**Product**

A small desktop SCARA robot arm: two turning joints and a short vertical stroke at the tool, with no tool rotation.

**Who needs it and why**

Small laboratories and electronics benches move light parts, dispense and probe by hand. Larger robots cost too much and fill the bench.

**Volume and cost**
- 150 a year
- Factory cost at most €1,500

**Performance**
- Reach at least 240 mm; vertical stroke 30 mm
- Payload 0.5 kg, tool included
- Push at the tool: 25 N steady, 45 N peak
- Speeds: shoulder 180°/s, elbow 200°/s, vertical 30 mm/s
- Swing at least ±140° at the shoulder and ±105° at the elbow
- No free play at the tool in normal running
- At least 75 mm free under the tool's mounting face at the bottom of the stroke

**Limits**
- Foot within 100 × 140 mm, without the user's plugs
- Height within 450 mm in every position, cables included
- Mass at most 5 kg

**Must fit**
- A bench with M5 screws; taught points must outlast removal and refitting
- 24 V DC, at most 70 W; RS485 control
- A two-channel stop button with reset
- Tool services: 24 V at 0.3 A, one input, one switched output, and air or vacuum at up to 6 bar from a 3 mm tube

**Safety**
- A stop halts the arm and cuts drive power, but positions are kept
- The payload must not fall when power fails
- No cable may sweep the bench

**Use**
- Indoors, 10 to 35 °C
- 4,000 hours a year, with service at most once a year

# The design

**Design decisions**

**1. Two 133 mm links set the joint loads.** They reach 266 mm. At an elbow angle of 114° the forearm's centreline still passes 133 × sin 66° = 122 mm from the shoulder axis. Less at most 27.5 mm of half width, that is 94 mm, clear of the base flange's corner at 72 mm, the base's farthest point.

With the arm straight, the inertia at the shoulder is 0.5 × 0.266² (payload) + 0.5 × 0.22² (forearm) + 1.3 × 0.10² (upper arm) = 0.073 kg m², or about 0.075 with the rotor. Braking from 180°/s in 0.06 s would take 0.075 × 3.14 / 0.06 = 3.9 N m, and about 5.5 N m with the elbow braking too. So the drivers brake in 0.12 s, at 26 and 29 rad/s².

The worst case is both joints braking with the payload centred on the bracket's front face, 27 mm further out. The inertia is then 0.083 kg m² at the shoulder, 0.5 × 0.16² + 0.5 × 0.087² = 0.017 at the elbow and 0.5 × 0.16 × 0.293 + 0.5 × 0.087 × 0.22 = 0.033 between the two. The shoulder needs 26 × 0.083 + 29 × 0.033 = 3.1 N m and the elbow 26 × 0.033 + 29 × 0.017 = 1.4 N m. A 45 N push tilts the shoulder with 45 × 0.266 = 12 N m and the elbow with 6 N m.

**2. Only the tip moves vertically.** A lifting column would carry 1.8 kg of arm and 0.5 kg of payload, about 23 N, and use up nearly all of a 25 N drive. A slide at the tip lifts only the tool, its bracket, the screw and a carriage.

**3. An 18:1 reduction must fit a 100 mm foot.**
- A direct stepper of this size gives 0.44 N m, far too little.
- One belt stage from a 16-tooth pulley of 2 mm pitch needs 288 teeth, a pulley 183 mm across.
- Strain-wave gears fit, but two of them would take too much of the €1,500.

I choose two spur stages of module 0.5, 18:54 and 17:102. The largest gear is 51.5 mm across. Both joints use the same gears, which doubles each batch.

| Joint | Motor | Peak, through 18:1 at 0.9 | Rated at full speed | Needed |
|---|---|---|---|---|
| Shoulder | 42 frame, 0.44 N m | 7 N m | 4 N m | 3.1 N m |
| Elbow | 42 frame, 0.2 N m | 3.2 N m | 2 N m | 1.4 N m |

The elbow motor sits over its joint. Its 0.19 kg at 121 mm adds only 0.003 kg m² at the shoulder, so a belt from the base isn't worth its parts.

**4. Sprung gears remove the free play.** Each mesh has 0.1 mm of backlash, because the teeth run as hardened. At the output gear alone that is 0.1 / 25.5 × 266 = 1.0 mm at the tool. Grinding the teeth would cost more than a second, sprung ring beside each large gear.

Eight 25 N springs at 20.8 mm give 4.2 N m at the shoulder, and four give 2.1 N m at the elbow. The first mesh has its own ring, worth 4.6 and 2.3 N m. All exceed the rated torque. The price is flank load: I estimate 1,060 MPa at rated and 1,240 MPa at peak torque, so the gears are case-hardened 16MnCr5.

**5. One bearing per joint, and a hollow shoulder.** A crossed roller bearing takes tilt and thrust in one row. A pair of ball bearings would need height between them. The shoulder has 30 × 55 × 10 mm, the elbow 30 × 41 × 5 mm. At the shoulder, 12 N m over a 42.5 mm race is about 2 × 12 / 0.0425 = 565 N.

The shoulder motor stands off the axis, so the bus and air tube rise through a 14 mm bore and nothing sweeps the bench. An acetal sleeve keeps them off the turning gear.

**6. Sensors trip before the buffers.** The shoulder works over ±149.6° and the elbow over ±114°. Flags break their beams 0.5° later. Braking takes 180 × 0.12 / 2 = 10.8° and 12°; the rubber buffers lie 11.9° and 13.5° past the sensors. The flags are 15.3 and 12 mm wide and so cover their beams for 17.8° and 15.7°. Flags of 6 mm would clear them after 7° and 7.8°, short of the buffers, and homing could miss them.

**7. Metal carries, plastic covers.** A 9 mm floor carries the upper arm's load and a 6 mm plate the forearm's, both 6061. At 45 N the forearm plate bears about 24 MPa, where the elbow flags' pockets thin it. It bends about 0.2 mm under 25 N (112 mm free, 40 mm mean width), which I accept for the low mass. The covers carry no tool load.

**8. The push runs straight up the screw.** A 20 mm frame linear stepper drives a 3.5 mm screw of 2 mm lead; 30 mm/s is 900 rpm. The tool foot lies under the screw, so the size 7 rail mainly guides. There is no brake yet; without power, only the motor's detent torque holds the payload.

**9. The stop cuts only the motors and the tool.** The drivers brake first. Two force-guided relays drop 0.2 s later and cut the motors and tool. Encoders, sensors and RS485 stay on a separate rail. One eight-core bus links three like driver boards. From the upper arm, an 18.5 mm hose carries the slide's leads, the tool's leads and the air tube over the elbow.

**Making 150 a year**
- **Pedestal:** a 6063 extrusion, sawn, milled and painted. Milling it from solid would start from a 3.3 kg block.
- **Milled 6061:** base flange, shoulder housing, gear cases, motor eccentrics, arm floor, forearm plate, rail post, tool bracket. Pockets have cutter radii.
- **Turned, then milled or drilled:** bearing retainer and elbow housing in 6061; shoulder table in C45; elbow hub in 7075.
- **Gears and layshafts:** turned, hobbed, hardened, with ground seats. Seats beside teeth stay below the root diameter, so the hob runs out.
- **Laser-cut:** panels in 5052, top plate in 6061, sensor plate and bent flags in 304, buffers in 5 mm NBR.
- **Covers:** printed PA12 with 2.5 mm walls and melted-in inserts. No moulds to pay off.
- **Others:** turned acetal sleeve, coiled springs, FR4 boards.
- **Bought:** motors with encoders, bearings, seals, rail, slot sensors, sockets, glands, hose, heat sink, pins and screws.

**Assembly and service**
1. Press the pinions onto the motors with each shaft's tail backed. Wind and pin the sprung rings.
2. Build the shoulder: bearing, retainer, seal, table and buffer from above; gears, case and motor from below.
3. Lower it into the pedestal and clamp it with the top plate. Add the sensors.
4. Build the elbow on the arm floor, bolt the floor to the table, plug in the leads and fit the cover.
5. Build the forearm and slide aside, locking the lead screw last. Bolt the forearm under the hub, then fit its cover.
6. Snap in the hose. Fit the base flange with its boards, then the panels.

The fuse is reached behind the socket panel. Grease goes in through a screw plug in each gear case.

**Check against the brief**
- **Reach:** met, 266 mm (at least 240).
- **Stroke:** met, 30 mm with 1 mm to spare at each end. The bracket holds the carriage high enough for 32 mm from stop to stop; 2 mm lower, the slide would have to touch both stops.
- **Payload and speeds:** met by calculation with braking in 0.12 s. Both joints together, with the payload centred on the bracket's front face, need 3.1 N m of 4 rated at the shoulder and 1.4 N m of 2 at the elbow; at 30 mm/s the slide has 25 N for the payload's 4.9 N; to be tested, and worked out again with the slide brake's mass.
- **Push:** 25 N rated and 45 N peak by the motor's rating, less what the sprung nut's friction will take; joint bearings to be confirmed against their moment ratings.
- **Swing:** met, ±149.6° and ±114° (at least ±140° and ±105°).
- **Free play:** preload, at least 4.2 and 2.1 N m, exceeds the 3.1 and 1.4 N m of normal running in all four meshes; to be tested. The joint bearings and the rail must also be ordered preloaded. Above 4.2 N m the shoulder's output ring yields and the backlash returns. The slide's nut has no preload, so vertically the target is missed once a push exceeds the weight carried. It needs a sprung double nut whose fixed half takes the push, so that its spring need only exceed the weight carried; whether the motor still pushes 25 N, and 45 N at peak, through it has to be worked out.
- **Room under the tool:** met, 120.5 − 4 − 31 = 85.5 mm (at least 75).
- **Foot:** met, 84 × 125.5 mm over the sockets (within 100 × 140).
- **Height:** about 405 mm with the elbow folded, taking the hose as an upright U; to be tested.
- **Mass:** estimated at 3.9 kg, 4.35 kg at most, of 5 kg; met, with 0.65 kg left for the slide's brake and nut.
- **Refitting:** the foot has holes for M5 screws and for two 4 mm bench pins 110 mm apart; to be tested.
- **Power:** met, (2.3 + 0.2) A × 24 V = 60 W of 70 W; the slide's brake may draw the other 10 W.
- **Control, stop and tool services:** sockets, boards and wiring are provided; the circuits and the stop sequence are to be tested. The air fittings are rated for 10 bar, over the 6 asked.
- **Cables:** met; none crosses the shoulder joint outside its bore, the hose stands above the arm, and the elbow sensors' leads stay about 140 mm over the bench.
- **Payload hold without power:** missed until a brake is fitted and tested. Greased, the screw has less friction than the 2 / (π × 3.05) = 0.21 that stops it running back; the slide needs a spring-applied brake, whose mass adds to the joint loads, and more room in the tower than the 7.5 mm between the motor's encoder and the slide's sensor, whose tab leaves only 1.5 mm.
- **Temperature:** to be tested. I estimate the shoulder driver's chip at 122 °C in 45 °C air, against a limit of 125 °C; 3 °C is too little on an estimate. The motor's heat in the closed pedestal has to be worked out, and the heat sink enlarged to suit.
- **Service:** grease is planned every 5,000 hours, over a year's 4,000; to be tested. The life of gears, bearings, slide nut and flexing leads has yet to be calculated.
- **Cost:** not costed; parts and assembly must be priced against €1,500 before release. Steppers, spur gears, shared gear sets and printed covers serve it.

Weak spots I accept: each pinion needs an estimated 3.6 kN to press on, so the shaft's tail must be backed. The table's blind threads leave 0.4 mm under the drill point. Still open: the heat sink is placed by eye, and the board needs an outline for it.

**Slide still to be changed**

The slide's brake and sprung nut aren't yet in the model that follows. Both hold up release, the brake first, because a payload could drop.

design.py (build123d, millimetres) builds the pieces and their assembly, and ends with product, the parts list, where each made piece names the folder of its shop programs. Its other words: bodies: what moves as one, the first standing still; joins: how the copies of a body hold; joints: a tree, each at 0 in the pose drawn; flexible: thin and springy; stops: copies that meet at the end of a range; couples: gears, screws, belts and cables; cables: drawn only; order: each copy with the way it comes from, and how far; show: about six seconds of the product at work; stands: false if it is held, hung or bolted down; mounted: what a wall, door or bench holds; slings: cloth or cord fast to two bodies; carries: the load of its use; yearly: how many are made in a year; spec: the ratings, loads, sizes and flows of such a product; drives: what moves each axis; tools: tool points with their payload. Part 1 of 3:

FILE: design.py
"""Three-axis desktop SCARA: two 18:1 geared stepper joints on crossed roller bearings and a 30 mm slide."""

import functools
import math

from build123d import *


# Axes
UPPER_ARM = 133
FOREARM = 133
AHEAD = -90
ELBOW_POSE = -55
SHOULDER_SWING, ELBOW_SWING = 149.6, 114  # the working ranges, each way
TRIP_PAST = 0.5  # degrees beyond its range at which a joint's flag breaks the beam
SHOULDER_RUN_OUT, ELBOW_RUN_OUT = 11.9, 13.5  # degrees from there to the buffer; braking from full speed takes 10.8 and 12
SHOULDER_STOP, ELBOW_STOP = SHOULDER_SWING + TRIP_PAST + SHOULDER_RUN_OUT, ELBOW_SWING + TRIP_PAST + ELBOW_RUN_OUT
BUFFER_T = 5  # sheet of 90 Shore A
STROKE, STROKE_SPARE = 30, 1  # the spare lies at each end, before the stop
SLIDE_POSE = 2

# Screws: pitch, clearance hole, counterbore, cap head, key
PITCH = {2: 0.4, 2.5: 0.45, 3: 0.5, 4: 0.7, 5: 0.8, 8: 1}  # M8 is fine
CLEAR = {2: 2.4, 2.5: 2.9, 3: 3.4, 4: 4.5, 5: 5.5}
COUNTERBORE = {2: 4.3, 2.5: 5, 3: 6, 4: 8}
CAP_HEAD = {2: 3.8, 2.5: 4.5, 3: 5.5, 4: 7, 5: 8.5}
HEX_KEY = {2: 1.5, 2.5: 2, 3: 2.5, 4: 3, 5: 4}
HEAD_SINK = 0.2
COUNTERSINK_D = 6.8  # ISO 10642 M3
LEAD_IN, SMALL_LEAD_IN = 0.5, 0.3
PILOT_H, PILOT_PLAY = 2, 0.03
PRESS, SLIP, RING_PRESS = 0.02, 0.02, 0.008
CLAMP_GAP = 0.2  # beside a clamped ring or stack, so that the screws bear on that alone
DOWEL_D, BIG_DOWEL_D, DOWEL_L, DOWEL_DEPTH = 3, 4, 10, 6

# Base flange and pedestal
PED_W, PED_L, PED_H, PED_END_R, PED_CORNER_R = 84, 120, 123, 58, 3
BASE_T, BASE_CORNER_R = 10, 3
BENCH_HOLES, BENCH_WASHER = (72, 108), (10, 5.3, 1)  # for M5
TIE_PITCH, TIE_THREAD = 64, 9
BASE_DOWEL, BENCH_DOWEL_Y = (34.5, 40.5), 55
ROOM_W, ROOM_L, ROOM_END_W, ROOM_SIDE_L, ROOM_R, LEDGE_R = 76.4, 99, 55, 53, 7.5, 4
UNIT_PLAY = 0.2
RECESS_Y, RECESS_PLAY, PANEL_TOP = 54, 0.5, 114
PANEL_W, PANEL_H, PANEL_T, PANEL_R, PANEL_EDGE = 50, 74, 1.5, 1.5, (6, 4)
SOCKET_PANEL_H = 106  # it reaches down to the fuse and the boards' plugs
WINDOW_W, WINDOW_EDGE, WINDOW_R = 42, 11, 7.5
SOCKET_D, SOCKET_AT = 8, {"supply": (0, -7), "stop": (-10, -23), "RS485": (10, -23), "air": (0, 9)}  # M8 panel sockets and bulkhead union
TOP_T, TOP_DOWEL_Y = 3, -41.5

# Gear train of both joints, measured from the face of the crossed roller bearing
# The teeth run as they come from the quench: each mesh has 0.1 of backlash for their runout and the seats' play, and a sprung ring takes it up.
MODULE, BACKLASH = 0.5, 0.05  # off each gear
PINION_TEETH, WHEEL_TEETH, LAYSHAFT_TEETH, GEAR_TEETH = 18, 54, 17, 102
FIRST_SHIFT, SECOND_SHIFT = 0.3, 0.5  # modules, out on the small gear and in on the large: with the springs' load the flanks bear 1060 MPa at the shoulder's rated torque, 1240 at its peak
SHIFT = {PINION_TEETH: FIRST_SHIFT, WHEEL_TEETH: -FIRST_SHIFT, LAYSHAFT_TEETH: SECOND_SHIFT, GEAR_TEETH: -SECOND_SHIFT}
FIRST_CENTRES = MODULE * (PINION_TEETH + WHEEL_TEETH) / 2
SECOND_CENTRES = MODULE * (LAYSHAFT_TEETH + GEAR_TEETH) / 2
SPIGOT_D, SPIGOT_L, HOLLOW_D = 30, 1.7, 14
GEAR_HUB_D, GEAR_HUB_L, GEAR_HUB_R, GEAR_FACE, GEAR_PCD, GEAR_THREAD, GEAR_SINK = 34, 12.5, 0.8, 8.5, 22, 7.5, 2.7
SCISSOR_T, SCISSOR_FLOAT, KEEPER_D, KEEPER_L, SCISSOR_HOLE = 5, 0.1, 2, 12, 2.5
POCKETS, SPRING_R, SPRING_POCKET, SPRING_DEPTH = 8, 20.8, (4.6, 10, 0.8), 1.6
SPRING_D, SPRING_WIRE, SPRING_COILS, SPRING_FREE, SPRING_L = 3, 0.6, 6, 9.6, 8  # 25 N each
SHOULDER_SPRINGS, ELBOW_SPRINGS = 8, 4  # 4.2 and 2.1 N m, over each joint's rated torque
CLIP_D, CLIP_T, CLIP_GROOVE, CLIP_ROOM = 39, 1.5, (32.3, 1.6), (41, 2)  # DIN 471 groove
SCISSOR_AT = GEAR_HUB_L - SCISSOR_T
CLIP_AT = SCISSOR_AT - SCISSOR_FLOAT
BALL_D, BALL_OD, BALL_W, BALL_RELIEF = 5, 13, 4, (10, 0.4)  # 695
SEAT_WALL, CASE_ROOM = 7, 23
CASE_H = CASE_ROOM + SEAT_WALL
COLLAR_D, COLLAR_L, LAYSHAFT_FACE, WHEEL_SEAT_D, WHEEL_FACE, END_FLOAT = 7, 0.5, 15.5, 6.5, 3.5, 0.3
WHEEL_RING_T, WHEEL_RING_BORE, WHEEL_HOLE, WHEEL_HOLE_R = 2.5, 7.5, 2.3, 9.5
WHEEL_POCKETS, WHEEL_SPRING_R, WHEEL_POCKET = 4, 8, (4.6, 7.5, 0.8)
WHEEL_SPRING_COILS, WHEEL_SPRING_FREE, WHEEL_SPRING_L = 4, 7, 6  # 24 N each
SHOULDER_WHEEL_SPRINGS, ELBOW_WHEEL_SPRINGS = 4, 2  # 4.6 and 2.3 N m at the joint
WHEEL_RING_AT = SEAT_WALL + COLLAR_L + LAYSHAFT_FACE + SCISSOR_FLOAT
WHEEL_AT = WHEEL_RING_AT + WHEEL_RING_T
PINION_FACE, PINION_L, PINION_HUB_D, PINION_PRESS, PINION_HOLE = 6.5, 10, 7.8, 0.015, 12
PINION_KEY_L, PINION_KEY_D, PINION_KEY_R, PINION_KEY_PLAY = 4, 5.2, 0.8, 0.03
GEAR_GAP, CASE_CORNER_R = 1, 3.25
MOTOR_AT = SEAT_WALL + CASE_H
MOTOR_W, MOTOR_CHAMFER, MOTOR_SCREWS, MOTOR_PILOT, MOTOR_SHAFT, MOTOR_FLAT = 42.3, 4.5, 31, 22, 5, 2  # NEMA 17
MOTOR_SHAFT_L, MOTOR_FLAT_AT = 13, 10  # from the motor's face
PINION_AT = MOTOR_AT - MOTOR_FLAT_AT - PINION_KEY_L  # 2 clear of the output gear; the shaft ends 1 inside it
ECCENTRIC_D, ECCENTRIC_T, THROW, LEVER_L, LEVER_W, LEVER_R = 25, 2.2, 0.6, 23, 4, 2.25
LEVER_ROOM = [(5, 7.5), (23.5, 11.5)]  # the lever swings 23 degrees, and so moves the motor 0.23, each way
PLUG_THREAD = 4  # grease plug
SHOULDER_MOTOR_L, ELBOW_MOTOR_L, ENCODER_D, ENCODER_L, ROTOR_D = 40, 25, 30, 7, 26

# Shoulder
SHOULDER_BEARING = (55, 10)  # RB3010
BOSS_D, BOSS_H, HOUSING_T, RING_RELIEF = 75, 6.5, 11.5, (48, 0.5)
RETAINER_T, RETAINER_SPIGOT, RETAINER_PCD, RETAINER_THREAD = 3, 1, 65, 6.5
TABLE_D, TABLE_T, TABLE_GAP, TABLE_NECK_D, TABLE_PILOT, TABLE_PCD, TABLE_THREAD = 62, 12, 0.5, 37, 24, 40, 8.5
SEAL_W, LIP_SQUEEZE, SHOULDER_SEAL_D, ELBOW_SEAL_D = 4, 0.2, 47, 40  # sealing rings G 37 x 47 x 4 and G 34 x 40 x 4
LUG_R, LUG_W, LUG_H, LUG_CORNER_R, LUG_AT, LUG_PLAY = 27, 5.4, 6.5, 0.5, 180, 0.3  # the shoulder's stop
GROOVE_DEPTH, GROOVE_R, LAND_W, LAND_H = 7, 1.6, 2.7, 6.5
BUFFER_R, BUFFER_LEG, BUFFER_H, BUFFER_WINDOW = 26.7, 4.5, 11.8, (5.3, 15)
GROOVE, BUFFER_W, LAND_AT = (LUG_R - LUG_W / 2 - LUG_PLAY, LUG_R + LUG_W / 2 + LUG_PLAY), LAND_W + 2 * BUFFER_LEG, LUG_AT - AHEAD - 180
RETAINER_CLOCKING = 6  # one screw stands so many degrees off its pitch, so that the retainer fits one way only
SIDE_HOLES, SIDE_HOLE_Z, SIDE_HOLE_D, SIDE_HOLE_DEPTH = (-102, -78), -7, 2.5, 2
SHOULDER_MOTOR = (4, 28)  # in the drive's own frame, which hangs upside down
SHOULDER_CASE_BACK, CASE_EAR_H, CASE_BOSS_PLAY = -38, 24.5, 0.6  # its corners stand on the pedestal's ledges
SHOULDER_CASE_SCREWS, SHOULDER_CASE_DOWELS, CASE_THREAD = [(-33, 0), (33, 0)], [(-33, -14), (33, -14)], 8
SLEEVE_D, SLEEVE_BORE, SLEEVE_L, SLEEVE_COLLAR = 12, 9, 30, (16, 1.5)
HOME_NOTCH_W = 8
FLAG_T, FLAG_BEND_R = 1, 1
HOME_R, HOME_FLAG_H, HOME_FLAG_W, HOME_FOOT, HOME_SCREW_R, HOME_SCREW_PITCH = 49.5, 12, 15.3, (7, 17), 44, 11
HOME_ANGLE = SHOULDER_SWING + TRIP_PAST + math.degrees(math.asin(HOME_FLAG_W / 2 / HOME_R))

# Upper arm
WALL, DRAFT, EDGE_R, COVER_PLAY = 2.5, 1.5, 2, 0.6
ARM_ROOT_R, ARM_NOSE_X, ARM_NOSE_R = 37, 141, 34.5
ARM_H, HUMP_H, HUMP_FOOT_X, HUMP_TOP_X, HUMP_FOOT_R, HUMP_TOP_R = 40.5, 74, 77, 96, 26, 14
FLOOR_T, FLOOR_BORE = 9, 37
NOTCH_X, NOTCH_Y, NOTCH_W, EAR_T = 2, 30.5, 10, 3
NOSE_SCREW_X, POST_D, POST_H, INSERT_D, INSERT_L, INSERT_HOLE = 167.5, 8, 11, 4, 6, 8.5
WIRE_HOLE_X, WIRE_HOLE_D = 81.5, 5.5

# Elbow
ELBOW_BEARING = (41, 5)  # CRBT305A
ELBOW_FLANGE_W, ELBOW_FLANGE_D, ELBOW_FLANGE_T, ELBOW_SCREWS = 57, 72, 8, 45
ELBOW_BOSS_D, ELBOW_DROP = 56, 27.5
ELBOW_PILOT, ELBOW_NECK_BORE, ELBOW_MOUTH = 46, 37.5, (43, 13.5)
HUB_D, HUB_T, HUB_PILOT, HUB_PCD, HUB_THREAD, HUB_GAP, HUB_HOLLOW = 42, 13.5, 16, 32, 8.5, 1, 20
STOP_PIN_R, STOP_PIN_L, STOP_TRACK, STOP_TRACK_DEPTH, STOP_TRACK_R = 23.5, 12, (17, 25.8), 5.5, 2.2  # the elbow's stop
ELBOW_BUFFER_AT, ELBOW_BUFFER_SPAN, ELBOW_BUFFER_FROM = ELBOW_STOP + math.degrees(math.asin(BIG_DOWEL_D / 2 / STOP_PIN_R)), 15, 21.8
ELBOW_DOWEL = (12, 25)
ELBOW_LAYSHAFT = (-SECOND_CENTRES, 0)
ELBOW_MOTOR = (FIRST_CENTRES - SECOND_CENTRES, 0)
ELBOW_CASE, ELBOW_CASE_X = (78, 59, 18), -8.8
ELBOW_CASE_SCREWS = [(-42, -14), (-42, 14), (26.5, -15), (26.5, 15)]
ELBOW_CASE_DOWELS = [(-29, -24), (-29, 24)]
LIMIT_R, LIMIT_PLATE_T, LIMIT_PLATE_R, LIMIT_WEDGE, LIMIT_NOTCH = 44, 2, (28.3, 52), (21, 32), (37, 24, 5)
LIMIT_FLAG_ANGLE, LIMIT_FLAG_H, LIMIT_FLAG_W, FLAG_SLIT = 18, 12, 12, (2, 14)
LIMIT_ANGLE = ELBOW_SWING + TRIP_PAST + LIMIT_FLAG_ANGLE + math.degrees(math.asin(LIMIT_FLAG_W / 2 / LIMIT_R))
LIMIT_FLAG_FROM, LIMIT_SCREW_R, FLAG_POCKET, FLAG_ROOM = 33.5, 37, (15, LIMIT_FLAG_W + 0.15, 1.6), 2.5

# Forearm
PLATE_T, PLATE_ROOT_R, PLATE_NOSE_R = 6, 24, 17
FORE_ROOT_R, FORE_NOSE_R, FORE_FROM, FORE_SCOOP_R, FORE_H, FORE_PAD_X = 27.5, 20, 18.5, 29.5, 11, 48
FORE_LEDGE_X, FORE_LEDGE_Y = 138, 13  # the cover stands on the plate along both sides
TOWER_H, TOWER_FOOT_X, TOWER_TOP_X, TOWER_FOOT_R, TOWER_TOP_R = 80.5, 99, 103.5, 12, 6
TOWER_GLAND_X, TOWER_BOSS_R = 117, 16
TOWER_SCREWS = [(101, -14), (101, 14)]
ROOT_SCREW, ROOT_INSERT, ROOT_INSERT_HOLE = (40, 0), (3.5, 3), 3.5
COVER_LIFT, COVER_SHIFT = 11.5, 17  # up over the flags, then outward from under the upper arm: so the cover comes off
TOWER_SLOT_W, TOWER_SLOT_H = 18.6, 66.5
TOOL_SOCKET, TOOL_SOCKET_H, AIR_PORT, AIR_PORT_D, BARB_H, BARB_THREAD = (102.5, -4), 7, (104.5, 5.5), 3, 6.5, 3  # the tool's power and air, under the tower

# Slide, measured from the lead screw and the forearm's underside
Z_MOTOR_W, Z_MOTOR_L, Z_MOTOR_SCREWS, Z_MOTOR_PILOT, Z_ENCODER = 20, 38, 16, 15, (18, 8)  # NEMA 8
LEAD_D, LEAD_L, LEAD_STUD, LEAD_HOLE, LEAD_WASHER = 3.5, 68, 4.3, 7, (6, 2.7, 0.5)
LEAD, LEAD_GROOVE, LEAD_PLAIN = 2, (0.45, 1.1, 0.7), 5  # the groove's depth, and its width at the top and the floor
LEAD_FLATS = (2.5, 1, 4)  # across, from, to: a spanner holds the screw while its nut is tightened
STUD_HOLE = CLEAR[2.5]  # the screw finds its own line in it before the nut is tightened
POST_W, POST_BACK, POST_FOOT, POST_SINK, POST_SCREWS = 17, 10.2, (22, 22, 5), 1, [(-17, -6.5), (-17, 6.5)]
RAIL_X, RAIL_W, RAIL_H, RAIL_L, RAIL_Z, RAIL_PITCH, RAIL_END, RAIL_SINK = 14, 7, 4.8, 65, 0.5, 15, 5, 0.8  # MGN7
RAIL_GROOVE, STOP_Y, STOP_THREAD = RAIL_W + 0.05, 6, 3.6
CARRIAGE_W, CARRIAGE_L, CARRIAGE_STEEL, CARRIAGE_H, CARRIAGE_GAP, CARRIAGE_SCREWS, CARRIAGE_THREAD = 17, 22.5, 13.5, 8, 1.5, (12, 8), 2.5  # MGN7C
BRACKET_W, BRACKET_H, BRACKET_T, FOOT_T, FOOT_BACK, BRACKET_R, BRACKET_CHAMFER = 17, 67.5, 5, 4, 9, 3.5, 3.5
TOOL_HOLES, TOOL_HOLES_Z, FOOT_HOLES, NUT_RECESS = (11, 16), 20.5, [(12, -5), (12, 5)], (9, 2.2)  # M3
Z_SENSOR_Z = 66.5

# Slot sensors, glands, conduit and boards
SENSOR_W, SENSOR_T, SENSOR_H, SENSOR_SLOT, SENSOR_TAB, SENSOR_HOLES = 13.4, 6, 12, 6, (6, 2.5), [(-4, 6), (4, 6)]
LEAD_BEND_Y = 14  # where a sensor's lead turns, past its tab
CLAMP_H, CLAMP_STUD, CLAMP_R, BASE_CLAMP_ANGLE, ARM_CLAMP_ANGLE = 20, 5, 16.5, 21, -22
BUS_D, LEAD_CABLE_D, SIGNAL_D, TOOL_CABLE_D, AIR_TUBE_D, AIR_BORE = 3.2, 2.5, 1.6, 2, 3, 2
BUS_OFF, AIR_OFF = 1, -2.5  # side by side in the hollow shoulder
GLAND_THREAD, GLAND_THREAD_L, GLAND_H, GLAND_GRIP, GLAND_BORE, CLAW = 16, 8, 28.5, 16, 12, 0.6  # M16 x 1.5
LOCKNUT_AF, LOCKNUT_H, NUT_PLAY = 22, 5, 0.3
CONDUIT_D, CONDUIT_ROOT, CONDUIT_BORE, CONDUIT_PITCH = 18.5, 15.5, 14.5, 2.9
GLAND_SEAM, GLAND_SEAM_ANGLE = 0.8, -148
LOOM_D, BUSH_TOP, BUSH_COLLAR, BUSH_SQUEEZE, BUSH_SLIT = 7, 4, (14, 1), 0.2, 0.3
LEADS_Z = -GLAND_THREAD_L - BUSH_COLLAR[1]
ARCH_RISE, ARCH_CROWN = (306, 277), [(-15, 397), (218, 447)]  # the arch's control points: z over each gland, then (along the span, z)
BOARD_T, BOARD_R, BOARD_HOLE, BOARD_EDGE, SPACER_D, SPACER_H, PLUG_H = 1.6, 2, 2.7, 3.5, 5, 3, 6
STANDOFF_AF, STANDOFF_H, STANDOFF_STUD, STANDOFF_THREAD = 4.5, 35, 6, 10
DRIVER_BOARD, POWER_BOARD = (60, 30), (46, 96)
DRIVER_PLUGS = {"bus 1": (-25.5, 0), "bus 2": (25.5, 0), "motor": (15.5, 11.2), "encoder": (3.5, 11.2), "sensor 1": (-7.5, 11.2), "sensor 2": (-17.5, 11.2), "tool": (17.5, -12)}
POWER_PLUGS = {"supply": (9.5, 43), "RS485": (-5, 34), "stop": (11, 34), "bus": (-16, 34)}
SHOULDER_DRIVER_Y, ARM_DRIVER_AT = 10, (50.5, 16)
COOLER_L, COOLER_W, COOLER_H, COOLER_BASE, COOLER_X = 36, 18, 15, 2, 4  # the heat sink under the shoulder's driver chip, between the plugs' leads
FINS, FIN_T = 5, 1.2

# Levels over the bench
PED_TOP = BASE_T + PED_H
PED_RIM = PED_H - CLAMP_GAP
TOP_Z = PED_TOP + TOP_T
RETAINER_Z = PED_TOP + BOSS_H
ARM_Z = RETAINER_Z + RETAINER_T + TABLE_GAP + TABLE_T
SHOULDER_DRIVE_Z = RETAINER_Z - RETAINER_SPIGOT - SHOULDER_BEARING[1]
LEDGE_Z = SHOULDER_DRIVE_Z - SEAT_WALL - CASE_EAR_H
FORE_Z = ARM_Z - ELBOW_DROP - HUB_GAP - PLATE_T
POST_Z = PLATE_T - POST_SINK
BRACKET_X = RAIL_X + CARRIAGE_H
CARRIAGE_Z = BRACKET_H - FOOT_T - CARRIAGE_L / 2  # over the bracket's foot
STOP_Z = CARRIAGE_Z - CARRIAGE_L / 2 - STROKE - 2 * STROKE_SPARE - CAP_HEAD[2] / 2
RAIL_HOLES = [RAIL_Z + RAIL_L - RAIL_END - k * RAIL_PITCH for k in range(4)]

UP = (Align.CENTER, Align.CENTER, Align.MIN)
DOWN = (Align.CENTER, Align.CENTER, Align.MAX)
FLIP = Rot(180, 0, 0)
OUTWARD = Rot(0, 90, 0)


# Patterns and features


def grid(w, h, x=0, y=0):
    return [(x + i * w / 2, y + j * h / 2) for i, j in ((-1, -1), (1, -1), (1, 1), (-1, 1))]


def polar(r, angle):
    return (r * math.cos(math.radians(angle)), r * math.sin(math.radians(angle)))


def circle_of(pcd, count=4, first=45):
    return [polar(pcd / 2, first + k * 360 / count) for k in range(count)]


def flipped(point):
    return (point[0], -point[1])


def from_above(points, z):
    return [Pos(x, y, z) for x, y in points]


def from_below(points, z):
    return [Pos(x, y, z) * FLIP for x, y in points]


def from_front(points, x):
    """Places on a face that looks along +x; the points are (y, z)."""
    return [Pos(x, y, z) * OUTWARD for y, z in points]


def drilled(places, d, depth):
    with Locations(*places):
        Cylinder(d / 2, depth, align=DOWN, mode=Mode.SUBTRACT)


def tapped(places, d, depth):
    """A blind thread, drilled three pitches deeper."""
    drilled(places, d, depth)
    drilled(places, d - PITCH[d], depth + 3 * PITCH[d])


def counterbored(places, d, depth, sink=HEAD_SINK):
    drilled(places, CLEAR[d], depth)
    drilled(places, COUNTERBORE[d], d + sink)


def funnel(places, d, depth=LEAD_IN):
    with Locations(*places):
        Cone(d / 2, d / 2 + depth, depth, align=DOWN, mode=Mode.SUBTRACT)


def seat(places, d, depth):
    drilled(places, d, depth)
    funnel(places, d)


def countersunk(places, depth):
    drilled(places, CLEAR[3], depth)
    funnel(places, CLEAR[3], (COUNTERSINK_D - CLEAR[3]) / 2)


def ball_seat(places):
    """H7 seat of a 695, relieved under its inner ring."""
    seat(places, BALL_OD, BALL_W)
    drilled(places, BALL_RELIEF[0], BALL_W + BALL_RELIEF[1])


def half_section(points):
    """Half the section of a turned piece, from (diameter, z) points."""
    with BuildSketch(Plane.XZ) as section:
        Polygon(*[(d / 2, z) for d, z in points], align=None)
    return section.sketch


def tapered_slot(root_r, nose_x, nose_r):
    """Two circles and their common tangents."""
    lean = 90 - math.degrees(math.asin((root_r - nose_r) / nose_x))
    (a, b), (c, d) = polar(root_r, lean), polar(nose_r, lean)
    with BuildSketch() as plan:
        with BuildLine():
            ThreePointArc((a, b), (-root_r, 0), (a, -b))
            Line((a, -b), (nose_x + c, -d))
            ThreePointArc((nose_x + c, -d), (nose_x + nose_r, 0), (nose_x + c, d))
            Line((nose_x + c, d), (a, b))
        make_face()
    return plan.sketch


def corner(sketch, x, y):
    return sketch.vertices().sort_by_distance((x, y, 0))[0]


def sector(inner, outer, start, end, radius):
    """Part of a ring, between two angles."""
    arcs = [[polar(r, angle) for angle in (start, (start + end) / 2, end)] for r in (inner, outer)]
    with BuildSketch() as plan:
        with BuildLine():
            for points in arcs:
                ThreePointArc(*points)
            for k in (0, 2):
                Line(arcs[0][k], arcs[1][k])
        make_face()
        fillet(plan.vertices(), radius)
    return plan.sketch


def tip_diameter(teeth):
    return MODULE * (teeth + 2 + 2 * SHIFT[teeth])


def gear_outline(teeth):
    """20 degree involute teeth, the first one on +x."""
    pitch_r, tip_r, pressure = MODULE * teeth / 2, tip_diameter(teeth) / 2, math.radians(20)
    base_r, root_r = pitch_r * math.cos(pressure), tip_r - 2.25 * MODULE
    thickness = MODULE * (math.pi / 2 + 2 * SHIFT[teeth] * math.tan(pressure)) - BACKLASH
    involute = lambda r: math.tan(math.acos(base_r / r)) - math.acos(base_r / r)
    half = lambda r: math.degrees(thickness / (2 * pitch_r) + involute(pitch_r) - involute(max(r, base_r)))
    foot_r = max(base_r, root_r)
    flank = [foot_r, (foot_r + tip_r) / 2, tip_r]
    edges = []
    for k in range(teeth):
        mid, after = k * 360 / teeth, (k + 1) * 360 / teeth
        for side in (-1, 1):
            edges.append(Edge.make_three_point_arc(*[polar(r, mid + side * half(r)) for r in flank]))
            if base_r > root_r:
                edges.append(Edge.make_line(*[polar(r, mid + side * half(r)) for r in (root_r, base_r)]))
        edges.append(Edge.make_line(polar(tip_r, mid - half(tip_r)), polar(tip_r, mid + half(tip_r))))
        edges.append(Edge.make_line(polar(root_r, mid + half(root_r)), polar(root_r, after - half(root_r))))
    return Face(Wire(edges))


def tooth_lead_in(teeth, z):
    """Chamfers the ends of teeth that slide into mesh."""
    tip, c = tip_diameter(teeth), LEAD_IN
    revolve(half_section([(tip - 2 * c, z), (tip + 2 * c, z), (tip + 2 * c, z + 2 * c)]), Axis.Z, mode=Mode.SUBTRACT)


def board_holes(size, x=0, y=0):
    return grid(size[0] - 2 * BOARD_EDGE, size[1] - 2 * BOARD_EDGE, x, y)


def under_sensors(places, points):
    return [tuple((place * Pos(x, y)).position)[:2] for place in places for x, y in points]


def layshaft_for(motor):
    """The point that lies one centre distance from the joint's axis and the other from the motor."""
    reach = math.hypot(*motor)
    turn = math.acos((reach**2 + SECOND_CENTRES**2 - FIRST_CENTRES**2) / (2 * reach * SECOND_CENTRES))
    return polar(SECOND_CENTRES, math.degrees(math.atan2(motor[1], motor[0]) + turn))


TIES = grid(TIE_PITCH, TIE_PITCH)
BASE_DOWELS = [(side * BASE_DOWEL[0], side * BASE_DOWEL[1]) for side in (-1, 1)]
BENCH_SCREWS = grid(*BENCH_HOLES)[::2]
BENCH_DOWELS = [(0, -BENCH_DOWEL_Y), (0, BENCH_DOWEL_Y)]
PANEL_HEIGHTS = {-1: PANEL_H, 1: SOCKET_PANEL_H}
POWER_SCREWS, STANDOFFS = board_holes(POWER_BOARD), board_holes(DRIVER_BOARD, 0, SHOULDER_DRIVER_Y)
ARM_BOARD_SCREWS = board_holes(DRIVER_BOARD, *flipped(ARM_DRIVER_AT)) + board_holes(DRIVER_BOARD, *ARM_DRIVER_AT)
SHOULDER_LAYSHAFT = layshaft_for(SHOULDER_MOTOR)
HOME_SENSORS = [Rot(0, 0, AHEAD + side * HOME_ANGLE) * Pos(HOME_R, 0, TOP_Z) * Rot(0, 0, 90 + side * 90) for side in (-1, 1)]
HOME_SCREWS, HOME_WIRES = under_sensors(HOME_SENSORS, SENSOR_HOLES), under_sensors(HOME_SENSORS, [(0, LEAD_BEND_Y)])
BASE_CLAMP, ARM_CLAMP = polar(CLAMP_R, BASE_CLAMP_ANGLE), polar(CLAMP_R, ARM_CLAMP_ANGLE)
GEAR_PIN, SCISSOR_HOLES = (GEAR_PCD / 2, 0), circle_of(2 * SPRING_R, 4, 180 / POCKETS)
KEEPER, SETTING_HOLE = SCISSOR_HOLES[::2]
WHEEL_HOLES = circle_of(2 * WHEEL_HOLE_R, WHEEL_POCKETS)
SHOULDER_PLUG, ELBOW_PLUG = (0, -SPRING_R), (SPRING_R, 0)
HOME_FLAG_SCREWS = [(HOME_SCREW_R, -HOME_SCREW_PITCH / 2), (HOME_SCREW_R, HOME_SCREW_PITCH / 2)]
RETAINER_SCREWS = [polar(RETAINER_PCD / 2, 90 + RETAINER_CLOCKING)] + circle_of(RETAINER_PCD, 6, 90)[1:]
NOTCHES = [(NOTCH_X, -NOTCH_Y), (NOTCH_X, NOTCH_Y)]
TABLE_DOWEL, HUB_DOWEL = (-TABLE_PCD / 2, 0), (-HUB_PCD / 2, 0)
TABLE_SIDE_HOLES = [Rot(0, 0, a) * Pos(TABLE_D / 2, 0, SIDE_HOLE_Z) * OUTWARD for a in SIDE_HOLES]
AXIS = [(0, 0)]


def at_elbow(points):
    return [(UPPER_ARM + x, y) for x, y in points]


def at_slide(points):
    return [(FOREARM + x, y) for x, y in points]


# Pedestal


def pedestal_plan():
    with BuildSketch() as plan:
        Rectangle(PED_W, PED_L + 1)
        for side in (-1, 1):
            with Locations((0, side * (PED_L / 2 - PED_END_R))):
                SlotCenterPoint((0, -side * PED_L / 2), (0, 0), 2 * PED_END_R, mode=Mode.INTERSECT)
        fillet([v for v in plan.vertices() if abs(v.X) > PED_W / 4], PED_CORNER_R)
    return plan.sketch


def pedestal_room():
    """The way through the pedestal, between the four ledges that take the screws."""
    with BuildSketch() as room:
        RectangleRounded(ROOM_W, ROOM_SIDE_L, ROOM_R)
        RectangleRounded(ROOM_END_W, ROOM_L, ROOM_R)
        fillet([corner(room, *p) for p in grid(ROOM_END_W, ROOM_SIDE_L)], LEDGE_R - 1)
    return room.sketch


def unit_plan(play=UNIT_PLAY, back=None):
    """The shoulder unit's outline, so far inside its pocket."""
    with BuildSketch() as plan:
        Rectangle(ROOM_W, ROOM_L)
        chamfer(plan.vertices(), (ROOM_W - ROOM_END_W) / 2 - 1)
        if back:
            with Locations((0, back - play)):
                Rectangle(ROOM_W, ROOM_L, align=(Align.CENTER, Align.MAX), mode=Mode.SUBTRACT)
        fillet([v for v in plan.vertices() if not back or v.Y > back], ROOM_R)
        if play:
            offset(amount=-play)
    return plan.sketch


def recess_plane(side):
    return Plane((0, side * RECESS_Y, PANEL_TOP - PANEL_HEIGHTS[side] / 2), x_dir=(-side, 0, 0), z_dir=(0, side, 0))


def panel_screws(side):
    return grid(PANEL_W - 2 * PANEL_EDGE[0], PANEL_HEIGHTS[side] - 2 * PANEL_EDGE[1])


def window(side):
    with BuildSketch(recess_plane(side)) as opening:
        RectangleRounded(WINDOW_W, PANEL_HEIGHTS[side] - 2 * WINDOW_EDGE, WINDOW_R)
    return opening.sketch


def make_base_flange():
    with BuildPart() as flange:
        with BuildSketch():
            RectangleRounded(PED_W, PED_L, BASE_CORNER_R)
        extrude(amount=BASE_T)
        drilled(from_above(grid(*BENCH_HOLES), BASE_T), CLEAR[5], BASE_T)
        counterbored(from_below(TIES, 0), 4, BASE_T)
        drilled(from_above(BASE_DOWELS, BASE_T), BIG_DOWEL_D - PRESS, BASE_T)
        drilled(from_above(BENCH_DOWELS, BASE_T), BIG_DOWEL_D + SLIP, BASE_T)  # for two pins in the bench, so that taught points outlast a removal
        drilled(from_above(POWER_SCREWS + STANDOFFS, BASE_T), 2.5, BASE_T)
    return flange.part


def make_pedestal():
    """A length of hollow extrusion, with its ends, pocket and recesses milled."""
    ledge, ramp = LEDGE_Z - BASE_T, PED_L / 2 - RECESS_Y
    with BuildPart() as pedestal:
        extrude(pedestal_plan(), amount=PED_RIM)
        extrude(pedestal_room(), amount=PED_RIM, mode=Mode.SUBTRACT)
        extrude(Pos(0, 0, ledge) * unit_plan(0), amount=PED_RIM - ledge, mode=Mode.SUBTRACT)
        for side in (-1, 1):
            face = recess_plane(side)
            with BuildSketch(face):
                Rectangle(PED_W, PANEL_HEIGHTS[side] + 2 * RECESS_PLAY)
            extrude(amount=ramp + 1, taper=-45, mode=Mode.SUBTRACT)
            extrude(window(side), amount=-ramp, mode=Mode.SUBTRACT)
            drilled([face.location * Pos(x, y) for x, y in panel_screws(side)], 3, ramp)
        tapped(from_above(TIES, ledge) + from_below(TIES, 0), 4, TIE_THREAD)
        drilled(from_below(BASE_DOWELS, 0), BIG_DOWEL_D + SLIP, DOWEL_DEPTH)
    return pedestal.part


def panel(side, sockets=()):
    with BuildPart() as sheet:
        with BuildSketch():
            RectangleRounded(PANEL_W, PANEL_HEIGHTS[side], PANEL_R)
        extrude(amount=PANEL_T)
        drilled(from_above(panel_screws(side), PANEL_T), CLEAR[3], PANEL_T)
        if sockets:
            drilled(from_above(sockets, PANEL_T), SOCKET_D + 0.2, PANEL_T)
    return sheet.part


def make_access_panel():
    return panel(-1)


def make_socket_panel():
    return panel(1, SOCKET_AT.values())


def make_top_plate():
    with BuildPart() as plate:
        extrude(pedestal_plan(), amount=TOP_T)
        drilled(from_above(AXIS, TOP_T), BOSS_D + 2 * UNIT_PLAY, TOP_T)
        drilled(from_above(TIES, TOP_T), CLEAR[4], TOP_T)
        drilled(from_above([(0, TOP_DOWEL_Y)], TOP_T), BIG_DOWEL_D + SLIP, TOP_T)
        drilled(from_above(HOME_WIRES, TOP_T), WIRE_HOLE_D, TOP_T)
        drilled(from_above(HOME_SCREWS, TOP_T), 2, TOP_T)
    return plate.part


# Gear train


def spring_pockets(side, r=SPRING_R, count=POCKETS, pocket=SPRING_POCKET, length=SPRING_L):
    """Each spring lies half in a gear and half in its ring, and bears on one end of either pocket."""
    with BuildSketch() as pockets, PolarLocations(r, count), Locations((0, side * (pocket[1] - length) / 2)):
        RectangleRounded(*pocket)
    return pockets.sketch


def wheel_pockets():
    """Alike in the first wheel and its ring, which lie face to face."""
    return spring_pockets(-1, WHEEL_SPRING_R, WHEEL_POCKETS, WHEEL_POCKET, WHEEL_SPRING_L)


def make_output_gear():
    length, (groove, groove_w) = GEAR_HUB_L + GEAR_FACE, CLIP_GROOVE
    with BuildPart() as gear:
        Cylinder((GEAR_HUB_D - PILOT_PLAY) / 2, GEAR_HUB_L, align=UP)
        extrude(Pos(0, 0, GEAR_HUB_L) * gear_outline(GEAR_TEETH), amount=GEAR_FACE, dir=(0, 0, 1))
        fillet(gear.edges().filter_by(GeomType.CIRCLE).filter_by(lambda e: e.is_closed).sort_by(Axis.Z)[-1], GEAR_HUB_R)
        drilled(from_above(AXIS, length), HOLLOW_D, length)
        drilled(from_below(AXIS, 0), SPIGOT_D + SLIP, PILOT_H)
        fillet(gear.edges().filter_by(GeomType.CIRCLE).filter_by_position(Axis.Z, PILOT_H, PILOT_H).sort_by(SortBy.RADIUS)[-1], LEAD_IN)
        funnel(from_below(AXIS, 0), SPIGOT_D + SLIP, SMALL_LEAD_IN)
        add(tube(GEAR_HUB_D, groove, CLIP_AT - groove_w, CLIP_AT), mode=Mode.SUBTRACT)
        extrude(Pos(0, 0, GEAR_HUB_L) * spring_pockets(1), amount=SPRING_DEPTH, mode=Mode.SUBTRACT)
        counterbored(from_above(circle_of(GEAR_PCD), length), 3, length, GEAR_SINK)
        drilled(from_above([GEAR_PIN], length), DOWEL_D, length)
        drilled(from_above([KEEPER], length), KEEPER_D, GEAR_FACE)
        drilled(from_above([SETTING_HOLE], length), SCISSOR_HOLE, GEAR_FACE)
    return gear.part


def make_scissor_ring():
    """Its springs turn it against the output gear, which takes up the backlash. A pin spanner winds it by two of its holes, and the keeper pin in the third holds it wound.
    A setting pin in the fourth lines the teeth up while the layshaft goes in, and is drawn out through the grease plug's hole once the case is on."""
    with BuildPart() as ring:
        extrude(gear_outline(GEAR_TEETH), amount=SCISSOR_T, dir=(0, 0, 1))
        drilled(from_above(AXIS, SCISSOR_T), GEAR_HUB_D, SCISSOR_T)
        funnel(from_above(AXIS, SCISSOR_T), GEAR_HUB_D, GEAR_HUB_R)
        extrude(Pos(0, 0, SCISSOR_T) * spring_pockets(-1), amount=-SPRING_DEPTH, mode=Mode.SUBTRACT)
        drilled(from_above(SCISSOR_HOLES, SCISSOR_T), SCISSOR_HOLE, SCISSOR_T)
    return ring.part


def make_scissor_spring():
    return tube(SPRING_D, SPRING_D - 2 * SPRING_WIRE, 0, SPRING_L)


def make_wheel_spring():
    return tube(SPRING_D, SPRING_D - 2 * SPRING_WIRE, 0, WHEEL_SPRING_L)


def layshaft_profile(stock=0):
    """From the end at the joint's bearing, whose journal slides into its 695 and is bonded; the other is m5. Stock is left on the ground diameters."""
    slip, journal, fit, run = (d + stock for d in (BALL_D - SLIP, BALL_D + RING_PRESS, WHEEL_SEAT_D + PRESS, WHEEL_RING_BORE - PILOT_PLAY))
    tip, teeth, c = tip_diameter(LAYSHAFT_TEETH), BALL_W + COLLAR_L, SMALL_LEAD_IN
    ring, wheel, shoulder = teeth + LAYSHAFT_FACE, WHEEL_AT - SEAT_WALL + BALL_W, BALL_W + CASE_ROOM - END_FLOAT
    end = shoulder + BALL_W
    return [(slip - 2 * c, 0), (slip, c), (slip, BALL_W), (COLLAR_D, BALL_W), (COLLAR_D, teeth), (tip - 2 * LEAD_IN, teeth), (tip, teeth + LEAD_IN), (tip, ring),
            (run, ring), (run, wheel), (fit, wheel), (fit, shoulder - c), (fit - 2 * c, shoulder), (journal, shoulder), (journal, end - c), (journal - 2 * c, end)]


def make_layshaft():
    profile = [p for p in layshaft_profile() if p[0] < WHEEL_RING_BORE]
    with BuildPart() as shaft:
        revolve(half_section([(0, 0), *profile, (0, profile[-1][1])]), Axis.Z)
        extrude(Pos(0, 0, BALL_W + COLLAR_L) * gear_outline(LAYSHAFT_TEETH), amount=LAYSHAFT_FACE, dir=(0, 0, 1))
        tooth_lead_in(LAYSHAFT_TEETH, BALL_W + COLLAR_L)
    return shaft.part


def sprung_wheel(face, bore):
    with BuildPart() as wheel:
        extrude(gear_outline(WHEEL_TEETH), amount=face, dir=(0, 0, 1))
        drilled(from_above(AXIS, face), bore, face)
        extrude(Pos(0, 0, face) * wheel_pockets(), amount=-SPRING_DEPTH, mode=Mode.SUBTRACT)
    return wheel.part


def make_first_wheel():
    with BuildPart() as wheel:
        add(sprung_wheel(WHEEL_FACE, WHEEL_SEAT_D))
        funnel(from_above(AXIS, WHEEL_FACE), WHEEL_SEAT_D, SMALL_LEAD_IN)
        drilled(from_above(WHEEL_HOLES[::2], WHEEL_FACE), KEEPER_D, WHEEL_FACE)
    return wheel.part


def make_wheel_ring():
    """The first mesh's scissor ring. It turns on the layshaft, between the teeth's ends and the wheel; a pin spanner winds it, and a keeper pin holds it wound."""
    with BuildPart() as ring:
        add(sprung_wheel(WHEEL_RING_T, WHEEL_RING_BORE))
        funnel(from_below(AXIS, 0), WHEEL_RING_BORE, SMALL_LEAD_IN)
        drilled(from_above(WHEEL_HOLES, WHEEL_RING_T), WHEEL_HOLE, WHEEL_RING_T)
    return ring.part


def pinion_key():
    """Round the end of the NEMA 17 shaft, with its flat."""
    with BuildSketch() as key:
        Circle(PINION_KEY_D / 2)
        with Locations((MOTOR_FLAT + PINION_KEY_PLAY, 0)):
            Rectangle(PINION_KEY_D, PINION_KEY_D, align=(Align.MIN, Align.CENTER), mode=Mode.SUBTRACT)
        fillet(key.vertices(), PINION_KEY_R)
    return key.sketch


def make_motor_pinion():
    """Its bore is ground true to the teeth, and centres it. It is pressed on, with the shaft's tail backed, until its key stops at the end of the shaft's flat."""
    with BuildPart() as pinion:
        extrude(gear_outline(PINION_TEETH), amount=PINION_FACE, dir=(0, 0, 1))
        Cylinder(PINION_HUB_D / 2, PINION_L, align=UP)
        tooth_lead_in(PINION_TEETH, 0)
        drilled(from_above(AXIS, PINION_L), MOTOR_SHAFT - PINION_PRESS, PINION_L - PINION_KEY_L)
        funnel(from_above(AXIS, PINION_L), MOTOR_SHAFT - PINION_PRESS, SMALL_LEAD_IN)
        extrude(pinion_key(), amount=PINION_KEY_L, mode=Mode.SUBTRACT)
    return pinion.part


def eccentric_plan():
    with BuildSketch() as plan:
        Circle((ECCENTRIC_D - PILOT_PLAY) / 2)
        with Locations((LEVER_L / 2, 0)):
            SlotOverall(LEVER_L, LEVER_W)
        fillet([corner(plan, ECCENTRIC_D / 2, side * LEVER_W / 2) for side in (-1, 1)], LEVER_R)
    return plan.sketch


def make_mesh_eccentric():
    """It carries the motor's pilot. Its lever backs the motor off while the pinion slides past the wound ring's teeth, and is then set to the middle of its swing; the motor's screws hold it there."""
    with BuildPart() as eccentric:
        extrude(eccentric_plan(), amount=ECCENTRIC_T)
        drilled(from_above([(0, THROW)], ECCENTRIC_T), MOTOR_PILOT, ECCENTRIC_T)  # NEMA 17
        funnel(from_above([(0, THROW)], ECCENTRIC_T), MOTOR_PILOT, SMALL_LEAD_IN)
    return eccentric.part


def eccentric_at(motor):
    return (motor[0], motor[1] - THROW)


def lever_room(motor):
    with BuildSketch() as room:
        with Locations(eccentric_at(motor)):
            Polygon(*[flipped(p) for p in LEVER_ROOM], *reversed(LEVER_ROOM), align=None)
        fillet(room.vertices(), LEVER_R)
    return room.sketch


def gear_room(motor, layshaft):
    with BuildSketch() as room:
        Circle(tip_diameter(GEAR_TEETH) / 2 + GEAR_GAP)
        with Locations(layshaft):
            Circle(tip_diameter(WHEEL_TEETH) / 2 + GEAR_GAP)
        with Locations(motor):
            RectangleRounded(MOTOR_SCREWS + 2 * CASE_CORNER_R, MOTOR_SCREWS + 2 * CASE_CORNER_R, CASE_CORNER_R)
    return room.sketch


def gear_case(plan, motor, layshaft, screws, dowels, grease_plug):
    """Open side down; the motor stands on top, and its screws pass through it from behind."""
    with BuildPart() as case:
        extrude(plan, amount=CASE_H)
        extrude(gear_room(motor, layshaft), amount=CASE_ROOM, mode=Mode.SUBTRACT)
        ball_seat(from_below([layshaft], CASE_ROOM))
        drilled(from_above([motor], CASE_H), PINION_HOLE, SEAT_WALL)
        seat(from_above([eccentric_at(motor)], CASE_H), ECCENTRIC_D, ECCENTRIC_T)
        extrude(Pos(0, 0, CASE_H) * lever_room(motor), amount=-ECCENTRIC_T, mode=Mode.SUBTRACT)
        drilled(from_above(grid(MOTOR_SCREWS, MOTOR_SCREWS, *motor), CASE_H), 3, SEAT_WALL)  # NEMA 17
        drilled(from_above([grease_plug], CASE_H), PLUG_THREAD, SEAT_WALL)
        drilled(from_above(screws, CASE_H), CLEAR[3], CASE_H)
        drilled(from_below(dowels, 0), DOWEL_D + SLIP, DOWEL_DEPTH)
    return case.part


def shoulder_case_plan():
    return unit_plan(back=SHOULDER_CASE_BACK)


def case_boss():
    """The motor's side of the case, which reaches down between the ledges."""
    with BuildSketch() as boss:
        add(pedestal_room())
        offset(amount=-CASE_BOSS_PLAY)
        with Locations((0, SHOULDER_CASE_BACK + CASE_BOSS_PLAY)):
            Rectangle(ROOM_W, ROOM_L, align=(Align.CENTER, Align.MAX), mode=Mode.SUBTRACT)
    return boss.sketch


def make_shoulder_gear_case():
    with BuildPart() as case:
        add(gear_case(shoulder_case_plan(), SHOULDER_MOTOR, SHOULDER_LAYSHAFT, SHOULDER_CASE_SCREWS, SHOULDER_CASE_DOWELS, SHOULDER_PLUG))
        with BuildSketch(Plane.XY.offset(CASE_EAR_H)):
            Rectangle(PED_W, PED_L)
            add(case_boss(), mode=Mode.SUBTRACT)
        extrude(amount=CASE_H - CASE_EAR_H, mode=Mode.SUBTRACT)
        drilled(from_above(TIES, CASE_EAR_H), CLEAR[4], CASE_EAR_H)
        drilled(from_above(AXIS, CASE_H), SLEEVE_D, SEAT_WALL)
        drilled(from_above([flipped(BASE_CLAMP)], CASE_H), 3, SEAT_WALL)
    return case.part


def elbow_case_plan():
    return Pos(ELBOW_CASE_X, 0) * RectangleRounded(*ELBOW_CASE)


def make_elbow_gear_case():
    return gear_case(elbow_case_plan(), ELBOW_MOTOR, ELBOW_LAYSHAFT, ELBOW_CASE_SCREWS, ELBOW_CASE_DOWELS, ELBOW_PLUG)


# Shoulder


def home_notches():
    """The ways down for the sensors' leads, open to the flange's bevelled corners."""
    with BuildSketch() as notches, Locations(*[Pos(x, -y) * Rot(0, 0, math.copysign(45, x)) * Pos(0, -HOME_NOTCH_W / 2) for x, y in HOME_WIRES]):
        SlotCenterToCenter(HOME_NOTCH_W, HOME_NOTCH_W, rotation=90)
    return notches.sketch

def make_shoulder_housing():
    """In the drive's frame: the gears' side up, the boss down."""
    back = SEAT_WALL - HOUSING_T
    mouth = back - BOSS_H + CLAMP_GAP
    with BuildPart() as housing:
        extrude(Pos(0, 0, back) * unit_plan(), amount=HOUSING_T)
        with Locations((0, 0, mouth)):
            Cylinder(BOSS_D / 2, back - mouth, align=UP)
        seat(from_below(AXIS, mouth), SHOULDER_BEARING[0], -mouth)
        drilled(from_below(AXIS, 0), *RING_RELIEF)
        drilled(from_below(AXIS, 0), CLIP_ROOM[0], SEAT_WALL)
        tapped(from_below(map(flipped, RETAINER_SCREWS), mouth), 3, RETAINER_THREAD)
        ball_seat(from_above([SHOULDER_LAYSHAFT], SEAT_WALL))
        drilled(from_above(TIES, SEAT_WALL), CLEAR[4], HOUSING_T)
        extrude(Pos(0, 0, back) * home_notches(), amount=HOUSING_T, mode=Mode.SUBTRACT)
        drilled(from_below([(0, -TOP_DOWEL_Y)], back), BIG_DOWEL_D - PRESS, DOWEL_DEPTH)
        drilled(from_above(SHOULDER_CASE_DOWELS, SEAT_WALL), DOWEL_D - PRESS, DOWEL_DEPTH)
        tapped(from_above(SHOULDER_CASE_SCREWS, SEAT_WALL), 3, CASE_THREAD)
    return housing.part


def retainer_profile():
    spigot, c = SHOULDER_BEARING[0] - PILOT_PLAY, SMALL_LEAD_IN
    return [(spigot - 2 * c, -RETAINER_SPIGOT), (spigot, c - RETAINER_SPIGOT), (spigot, 0), (BOSS_D, 0), (BOSS_D, RETAINER_T - LEAD_IN), (BOSS_D - 2 * LEAD_IN, RETAINER_T)]


def retainer_bore():
    """The seal's seat, from the top down."""
    c = SMALL_LEAD_IN
    return [(SHOULDER_SEAL_D + 2 * c, RETAINER_T), (SHOULDER_SEAL_D, RETAINER_T - c), (SHOULDER_SEAL_D, -RETAINER_SPIGOT)]


def stop_lug():
    """Its ends slant, so that each lies flat on the buffer."""
    with BuildSketch() as lug:
        Circle(LUG_R + LUG_W / 2)
        Circle(LUG_R - LUG_W / 2, mode=Mode.SUBTRACT)
        for side in (-1, 1):
            with Locations(Rot(0, 0, LUG_AT + side * (180 - SHOULDER_STOP)) * Pos(TABLE_D / 2, -side * (BUFFER_W + TABLE_D) / 2)):
                Rectangle(TABLE_D, TABLE_D, mode=Mode.INTERSECT)
        fillet(lug.vertices(), LUG_CORNER_R)
    return lug.sketch


def lug_groove():
    """Under the table, all round but for the land that backs the buffer."""
    with BuildSketch() as groove, Locations(Rot(0, 0, LAND_AT)):
        Circle(GROOVE[1])
        Circle(GROOVE[0], mode=Mode.SUBTRACT)
        Rectangle(TABLE_D, LAND_W, align=(Align.MIN, Align.CENTER), mode=Mode.SUBTRACT)
        fillet(groove.vertices(), GROOVE_R)
    return groove.sketch


def buffer_window():
    """The buffer drops through it, astride the land."""
    with BuildSketch() as opening, Locations(Rot(0, 0, LAND_AT) * Pos(BUFFER_R, 0)):
        RectangleRounded(*BUFFER_WINDOW, GROOVE_R)
    return opening.sketch


def make_shoulder_buffer():
    """One leg for each end of the swing. A crash at full speed, 0.37 J, squeezes a leg 2 at 0.6 kN. The arm's floor keeps it in: it is changed with the gears shut."""
    with BuildPart() as buffer:
        with BuildSketch():
            Rectangle(BUFFER_W, BUFFER_H, align=(Align.CENTER, Align.MIN))
            Rectangle(LAND_W, LAND_H, align=(Align.CENTER, Align.MIN), mode=Mode.SUBTRACT)
        extrude(amount=BUFFER_T)
    return buffer.part


def make_bearing_retainer():
    """Its lug is the shoulder's stop: 160 MPa when the motor drives it into the buffer at full speed."""
    with BuildPart() as ring:
        revolve(half_section(retainer_profile() + retainer_bore()), Axis.Z)
        extrude(Pos(0, 0, RETAINER_T) * stop_lug(), amount=LUG_H, dir=(0, 0, 1))
        countersunk(from_above(RETAINER_SCREWS, RETAINER_T), RETAINER_T)
    return ring.part


def table_profile():
    """From the spigot's end up to the pilot; z = 0 is the face under the arm."""
    pilot, neck, end, c = TABLE_PILOT - PILOT_PLAY, SHOULDER_DRIVE_Z + SHOULDER_BEARING[1] - ARM_Z, SHOULDER_DRIVE_Z - SPIGOT_L - ARM_Z, LEAD_IN
    return [(SPIGOT_D - 2 * c, end), (SPIGOT_D, end + c), (SPIGOT_D, neck), (TABLE_NECK_D - c, neck), (TABLE_NECK_D, neck + c), (TABLE_NECK_D, -TABLE_T), (TABLE_D - c, -TABLE_T), (TABLE_D, c / 2 - TABLE_T),
            (TABLE_D, -c / 2), (TABLE_D - c, 0), (pilot, 0), (pilot, PILOT_H - c), (pilot - 2 * c, PILOT_H)]


def make_shoulder_table():
    profile = table_profile()
    end = profile[0][1]
    with BuildPart() as table:
        revolve(half_section([(HOLLOW_D, end), *profile, (HOLLOW_D + 2, PILOT_H), (HOLLOW_D, PILOT_H - 1)]), Axis.Z)
        extrude(Pos(0, 0, -TABLE_T) * lug_groove(), amount=GROOVE_DEPTH, dir=(0, 0, 1), mode=Mode.SUBTRACT)
        extrude(buffer_window(), amount=TABLE_T - LAND_H, dir=(0, 0, -1), mode=Mode.SUBTRACT)
        tapped(from_above(circle_of(TABLE_PCD), 0), 4, TABLE_THREAD)
        drilled(from_above([TABLE_DOWEL], 0), DOWEL_D - PRESS, DOWEL_DEPTH)
        drilled(from_below([GEAR_PIN], end), DOWEL_D, DOWEL_DEPTH)
        tapped(from_below(circle_of(GEAR_PCD), end), 3, GEAR_THREAD)
        drilled(TABLE_SIDE_HOLES, SIDE_HOLE_D, SIDE_HOLE_DEPTH)
    return table.part


def sleeve_profile():
    """From the end in the table; the collar lies inside the gear case, on z = 0, so the sleeve can't drop out."""
    fit, (collar, thick), c = SLEEVE_D + 2 * PRESS, SLEEVE_COLLAR, LEAD_IN
    return [(SLEEVE_D - 2 * c, -SLEEVE_L), (SLEEVE_D, c - SLEEVE_L), (SLEEVE_D, -thick), (collar, -thick), (collar, 0), (fit, 0), (fit, SEAT_WALL - c), (fit - 2 * c, SEAT_WALL)]


def make_cable_sleeve():
    with BuildPart() as sleeve:
        revolve(half_section([(SLEEVE_BORE, -SLEEVE_L), *sleeve_profile(), (SLEEVE_BORE, SEAT_WALL)]), Axis.Z)
    return sleeve.part


def flag(foot_from, blade_r, height, width):
    """An angle of sheet: the foot on z = 0, the blade upright at blade_r."""
    with BuildPart() as angle:
        with BuildSketch(Plane.XZ) as side:
            outer, inner = blade_r + FLAG_T / 2, blade_r - FLAG_T / 2
            Polygon((foot_from, 0), (outer, 0), (outer, height), (inner, height), (inner, FLAG_T), (foot_from, FLAG_T), align=None)
            fillet(corner(side, inner, FLAG_T), FLAG_BEND_R)
            fillet(corner(side, outer, 0), FLAG_BEND_R + FLAG_T)
        extrude(amount=width / 2, both=True)
    return angle.part


def make_shoulder_flag():
    """Like the elbow's flags it only breaks a beam; a knock bends it, and it is changed from outside."""
    with BuildPart() as piece:
        add(flag(HOME_SCREW_R, HOME_R, HOME_FLAG_H, HOME_FLAG_W))
        with BuildSketch(), Locations((HOME_SCREW_R, 0)):
            RectangleRounded(*HOME_FOOT, FLAG_BEND_R)
        extrude(amount=FLAG_T)
        drilled(from_above(HOME_FLAG_SCREWS, FLAG_T), CLEAR[2.5], FLAG_T)
    return piece.part


# Upper arm


FLOOR_SCREWS = [ARM_CLAMP] + NOTCHES + at_elbow(ELBOW_CASE_SCREWS + grid(ELBOW_SCREWS, ELBOW_SCREWS))


def floor_plan():
    return tapered_slot(ARM_ROOT_R - WALL - COVER_PLAY, ARM_NOSE_X, ARM_NOSE_R - WALL - COVER_PLAY)


def make_arm_floor():
    with BuildPart() as floor:
        extrude(floor_plan(), amount=FLOOR_T)
        seat(from_below(AXIS, 0), TABLE_PILOT, FLOOR_T)
        counterbored(from_above(circle_of(TABLE_PCD), FLOOR_T), 4, FLOOR_T)
        seat(from_below(at_elbow(AXIS), 0), ELBOW_PILOT, PILOT_H)
        drilled(from_below(at_elbow(AXIS), 0), FLOOR_BORE, FLOOR_T)
        drilled(from_above(at_elbow(AXIS), FLOOR_T), *CLIP_ROOM)
        ball_seat(from_above(at_elbow([ELBOW_LAYSHAFT]), FLOOR_T))
        drilled(from_below([TABLE_DOWEL], 0), DOWEL_D + SLIP, FLOOR_T)
        drilled(from_below(at_elbow(ELBOW_CASE_DOWELS), 0), DOWEL_D - PRESS, FLOOR_T)
        drilled(from_below(at_elbow([ELBOW_DOWEL]), 0), DOWEL_D - PRESS, DOWEL_DEPTH)
        drilled(from_below(FLOOR_SCREWS, 0), 3, FLOOR_T)
        drilled(from_below(ARM_BOARD_SCREWS + HOME_FLAG_SCREWS, 0), 2.5, FLOOR_T)
        drilled(from_below([(WIRE_HOLE_X, 0)], 0), WIRE_HOLE_D, FLOOR_T)
        countersunk(from_below([(NOSE_SCREW_X, 0)], 0), FLOOR_T)
    return floor.part


def stepped_body(root_r, nose_x, nose_r, low, high, foot_x, top_x, foot_r, top_r, inset):
    """A drafted body whose top sweeps up from low to high; inset gives the room inside it."""
    shift = inset * math.tan(math.atan2(high - low, top_x - foot_x) / 2)
    foot, top, near, far = (foot_x + shift, low - inset), (top_x + shift, high - inset), -2 * root_r, nose_x + 2 * nose_r
    with BuildPart() as body:
        extrude(tapered_slot(root_r - inset, nose_x, nose_r - inset), amount=high + 1, taper=DRAFT)
        with BuildSketch(Plane.XZ) as sky:
            Polygon((near, foot[1]), foot, top, (far, top[1]), (far, high + 2), (near, high + 2), align=None)
            fillet(corner(sky, *foot), foot_r + inset)
            fillet(corner(sky, *top), top_r - inset)
        extrude(amount=2 * root_r, both=True, mode=Mode.SUBTRACT)
        if not inset:
            fillet([e for e in body.edges() if e.bounding_box().min.Z > 1 and e.bounding_box().size.X > 1], EDGE_R)
    return body.part


def gland_seat(x, top):
    """The gland's hole, with a pocket under it that keeps the lock nut from turning."""
    with Locations((x, 0, top - WALL + 0.5)):
        Cylinder(LOCKNUT_AF / 2 + 3.5, LOCKNUT_H - 0.5, align=DOWN)
    drilled([Pos(x, 0, top)], GLAND_THREAD + NUT_PLAY, WALL)
    add(Pos(x, 0, top - WALL - 2 * LOCKNUT_H) * hexagon(LOCKNUT_AF + NUT_PLAY, 2 * LOCKNUT_H), mode=Mode.SUBTRACT)


def hexagon(flats, height):
    with BuildPart() as prism:
        with BuildSketch():
            RegularPolygon(flats / 2, 6, major_radius=False, rotation=30)
        extrude(amount=height)
    return prism.part
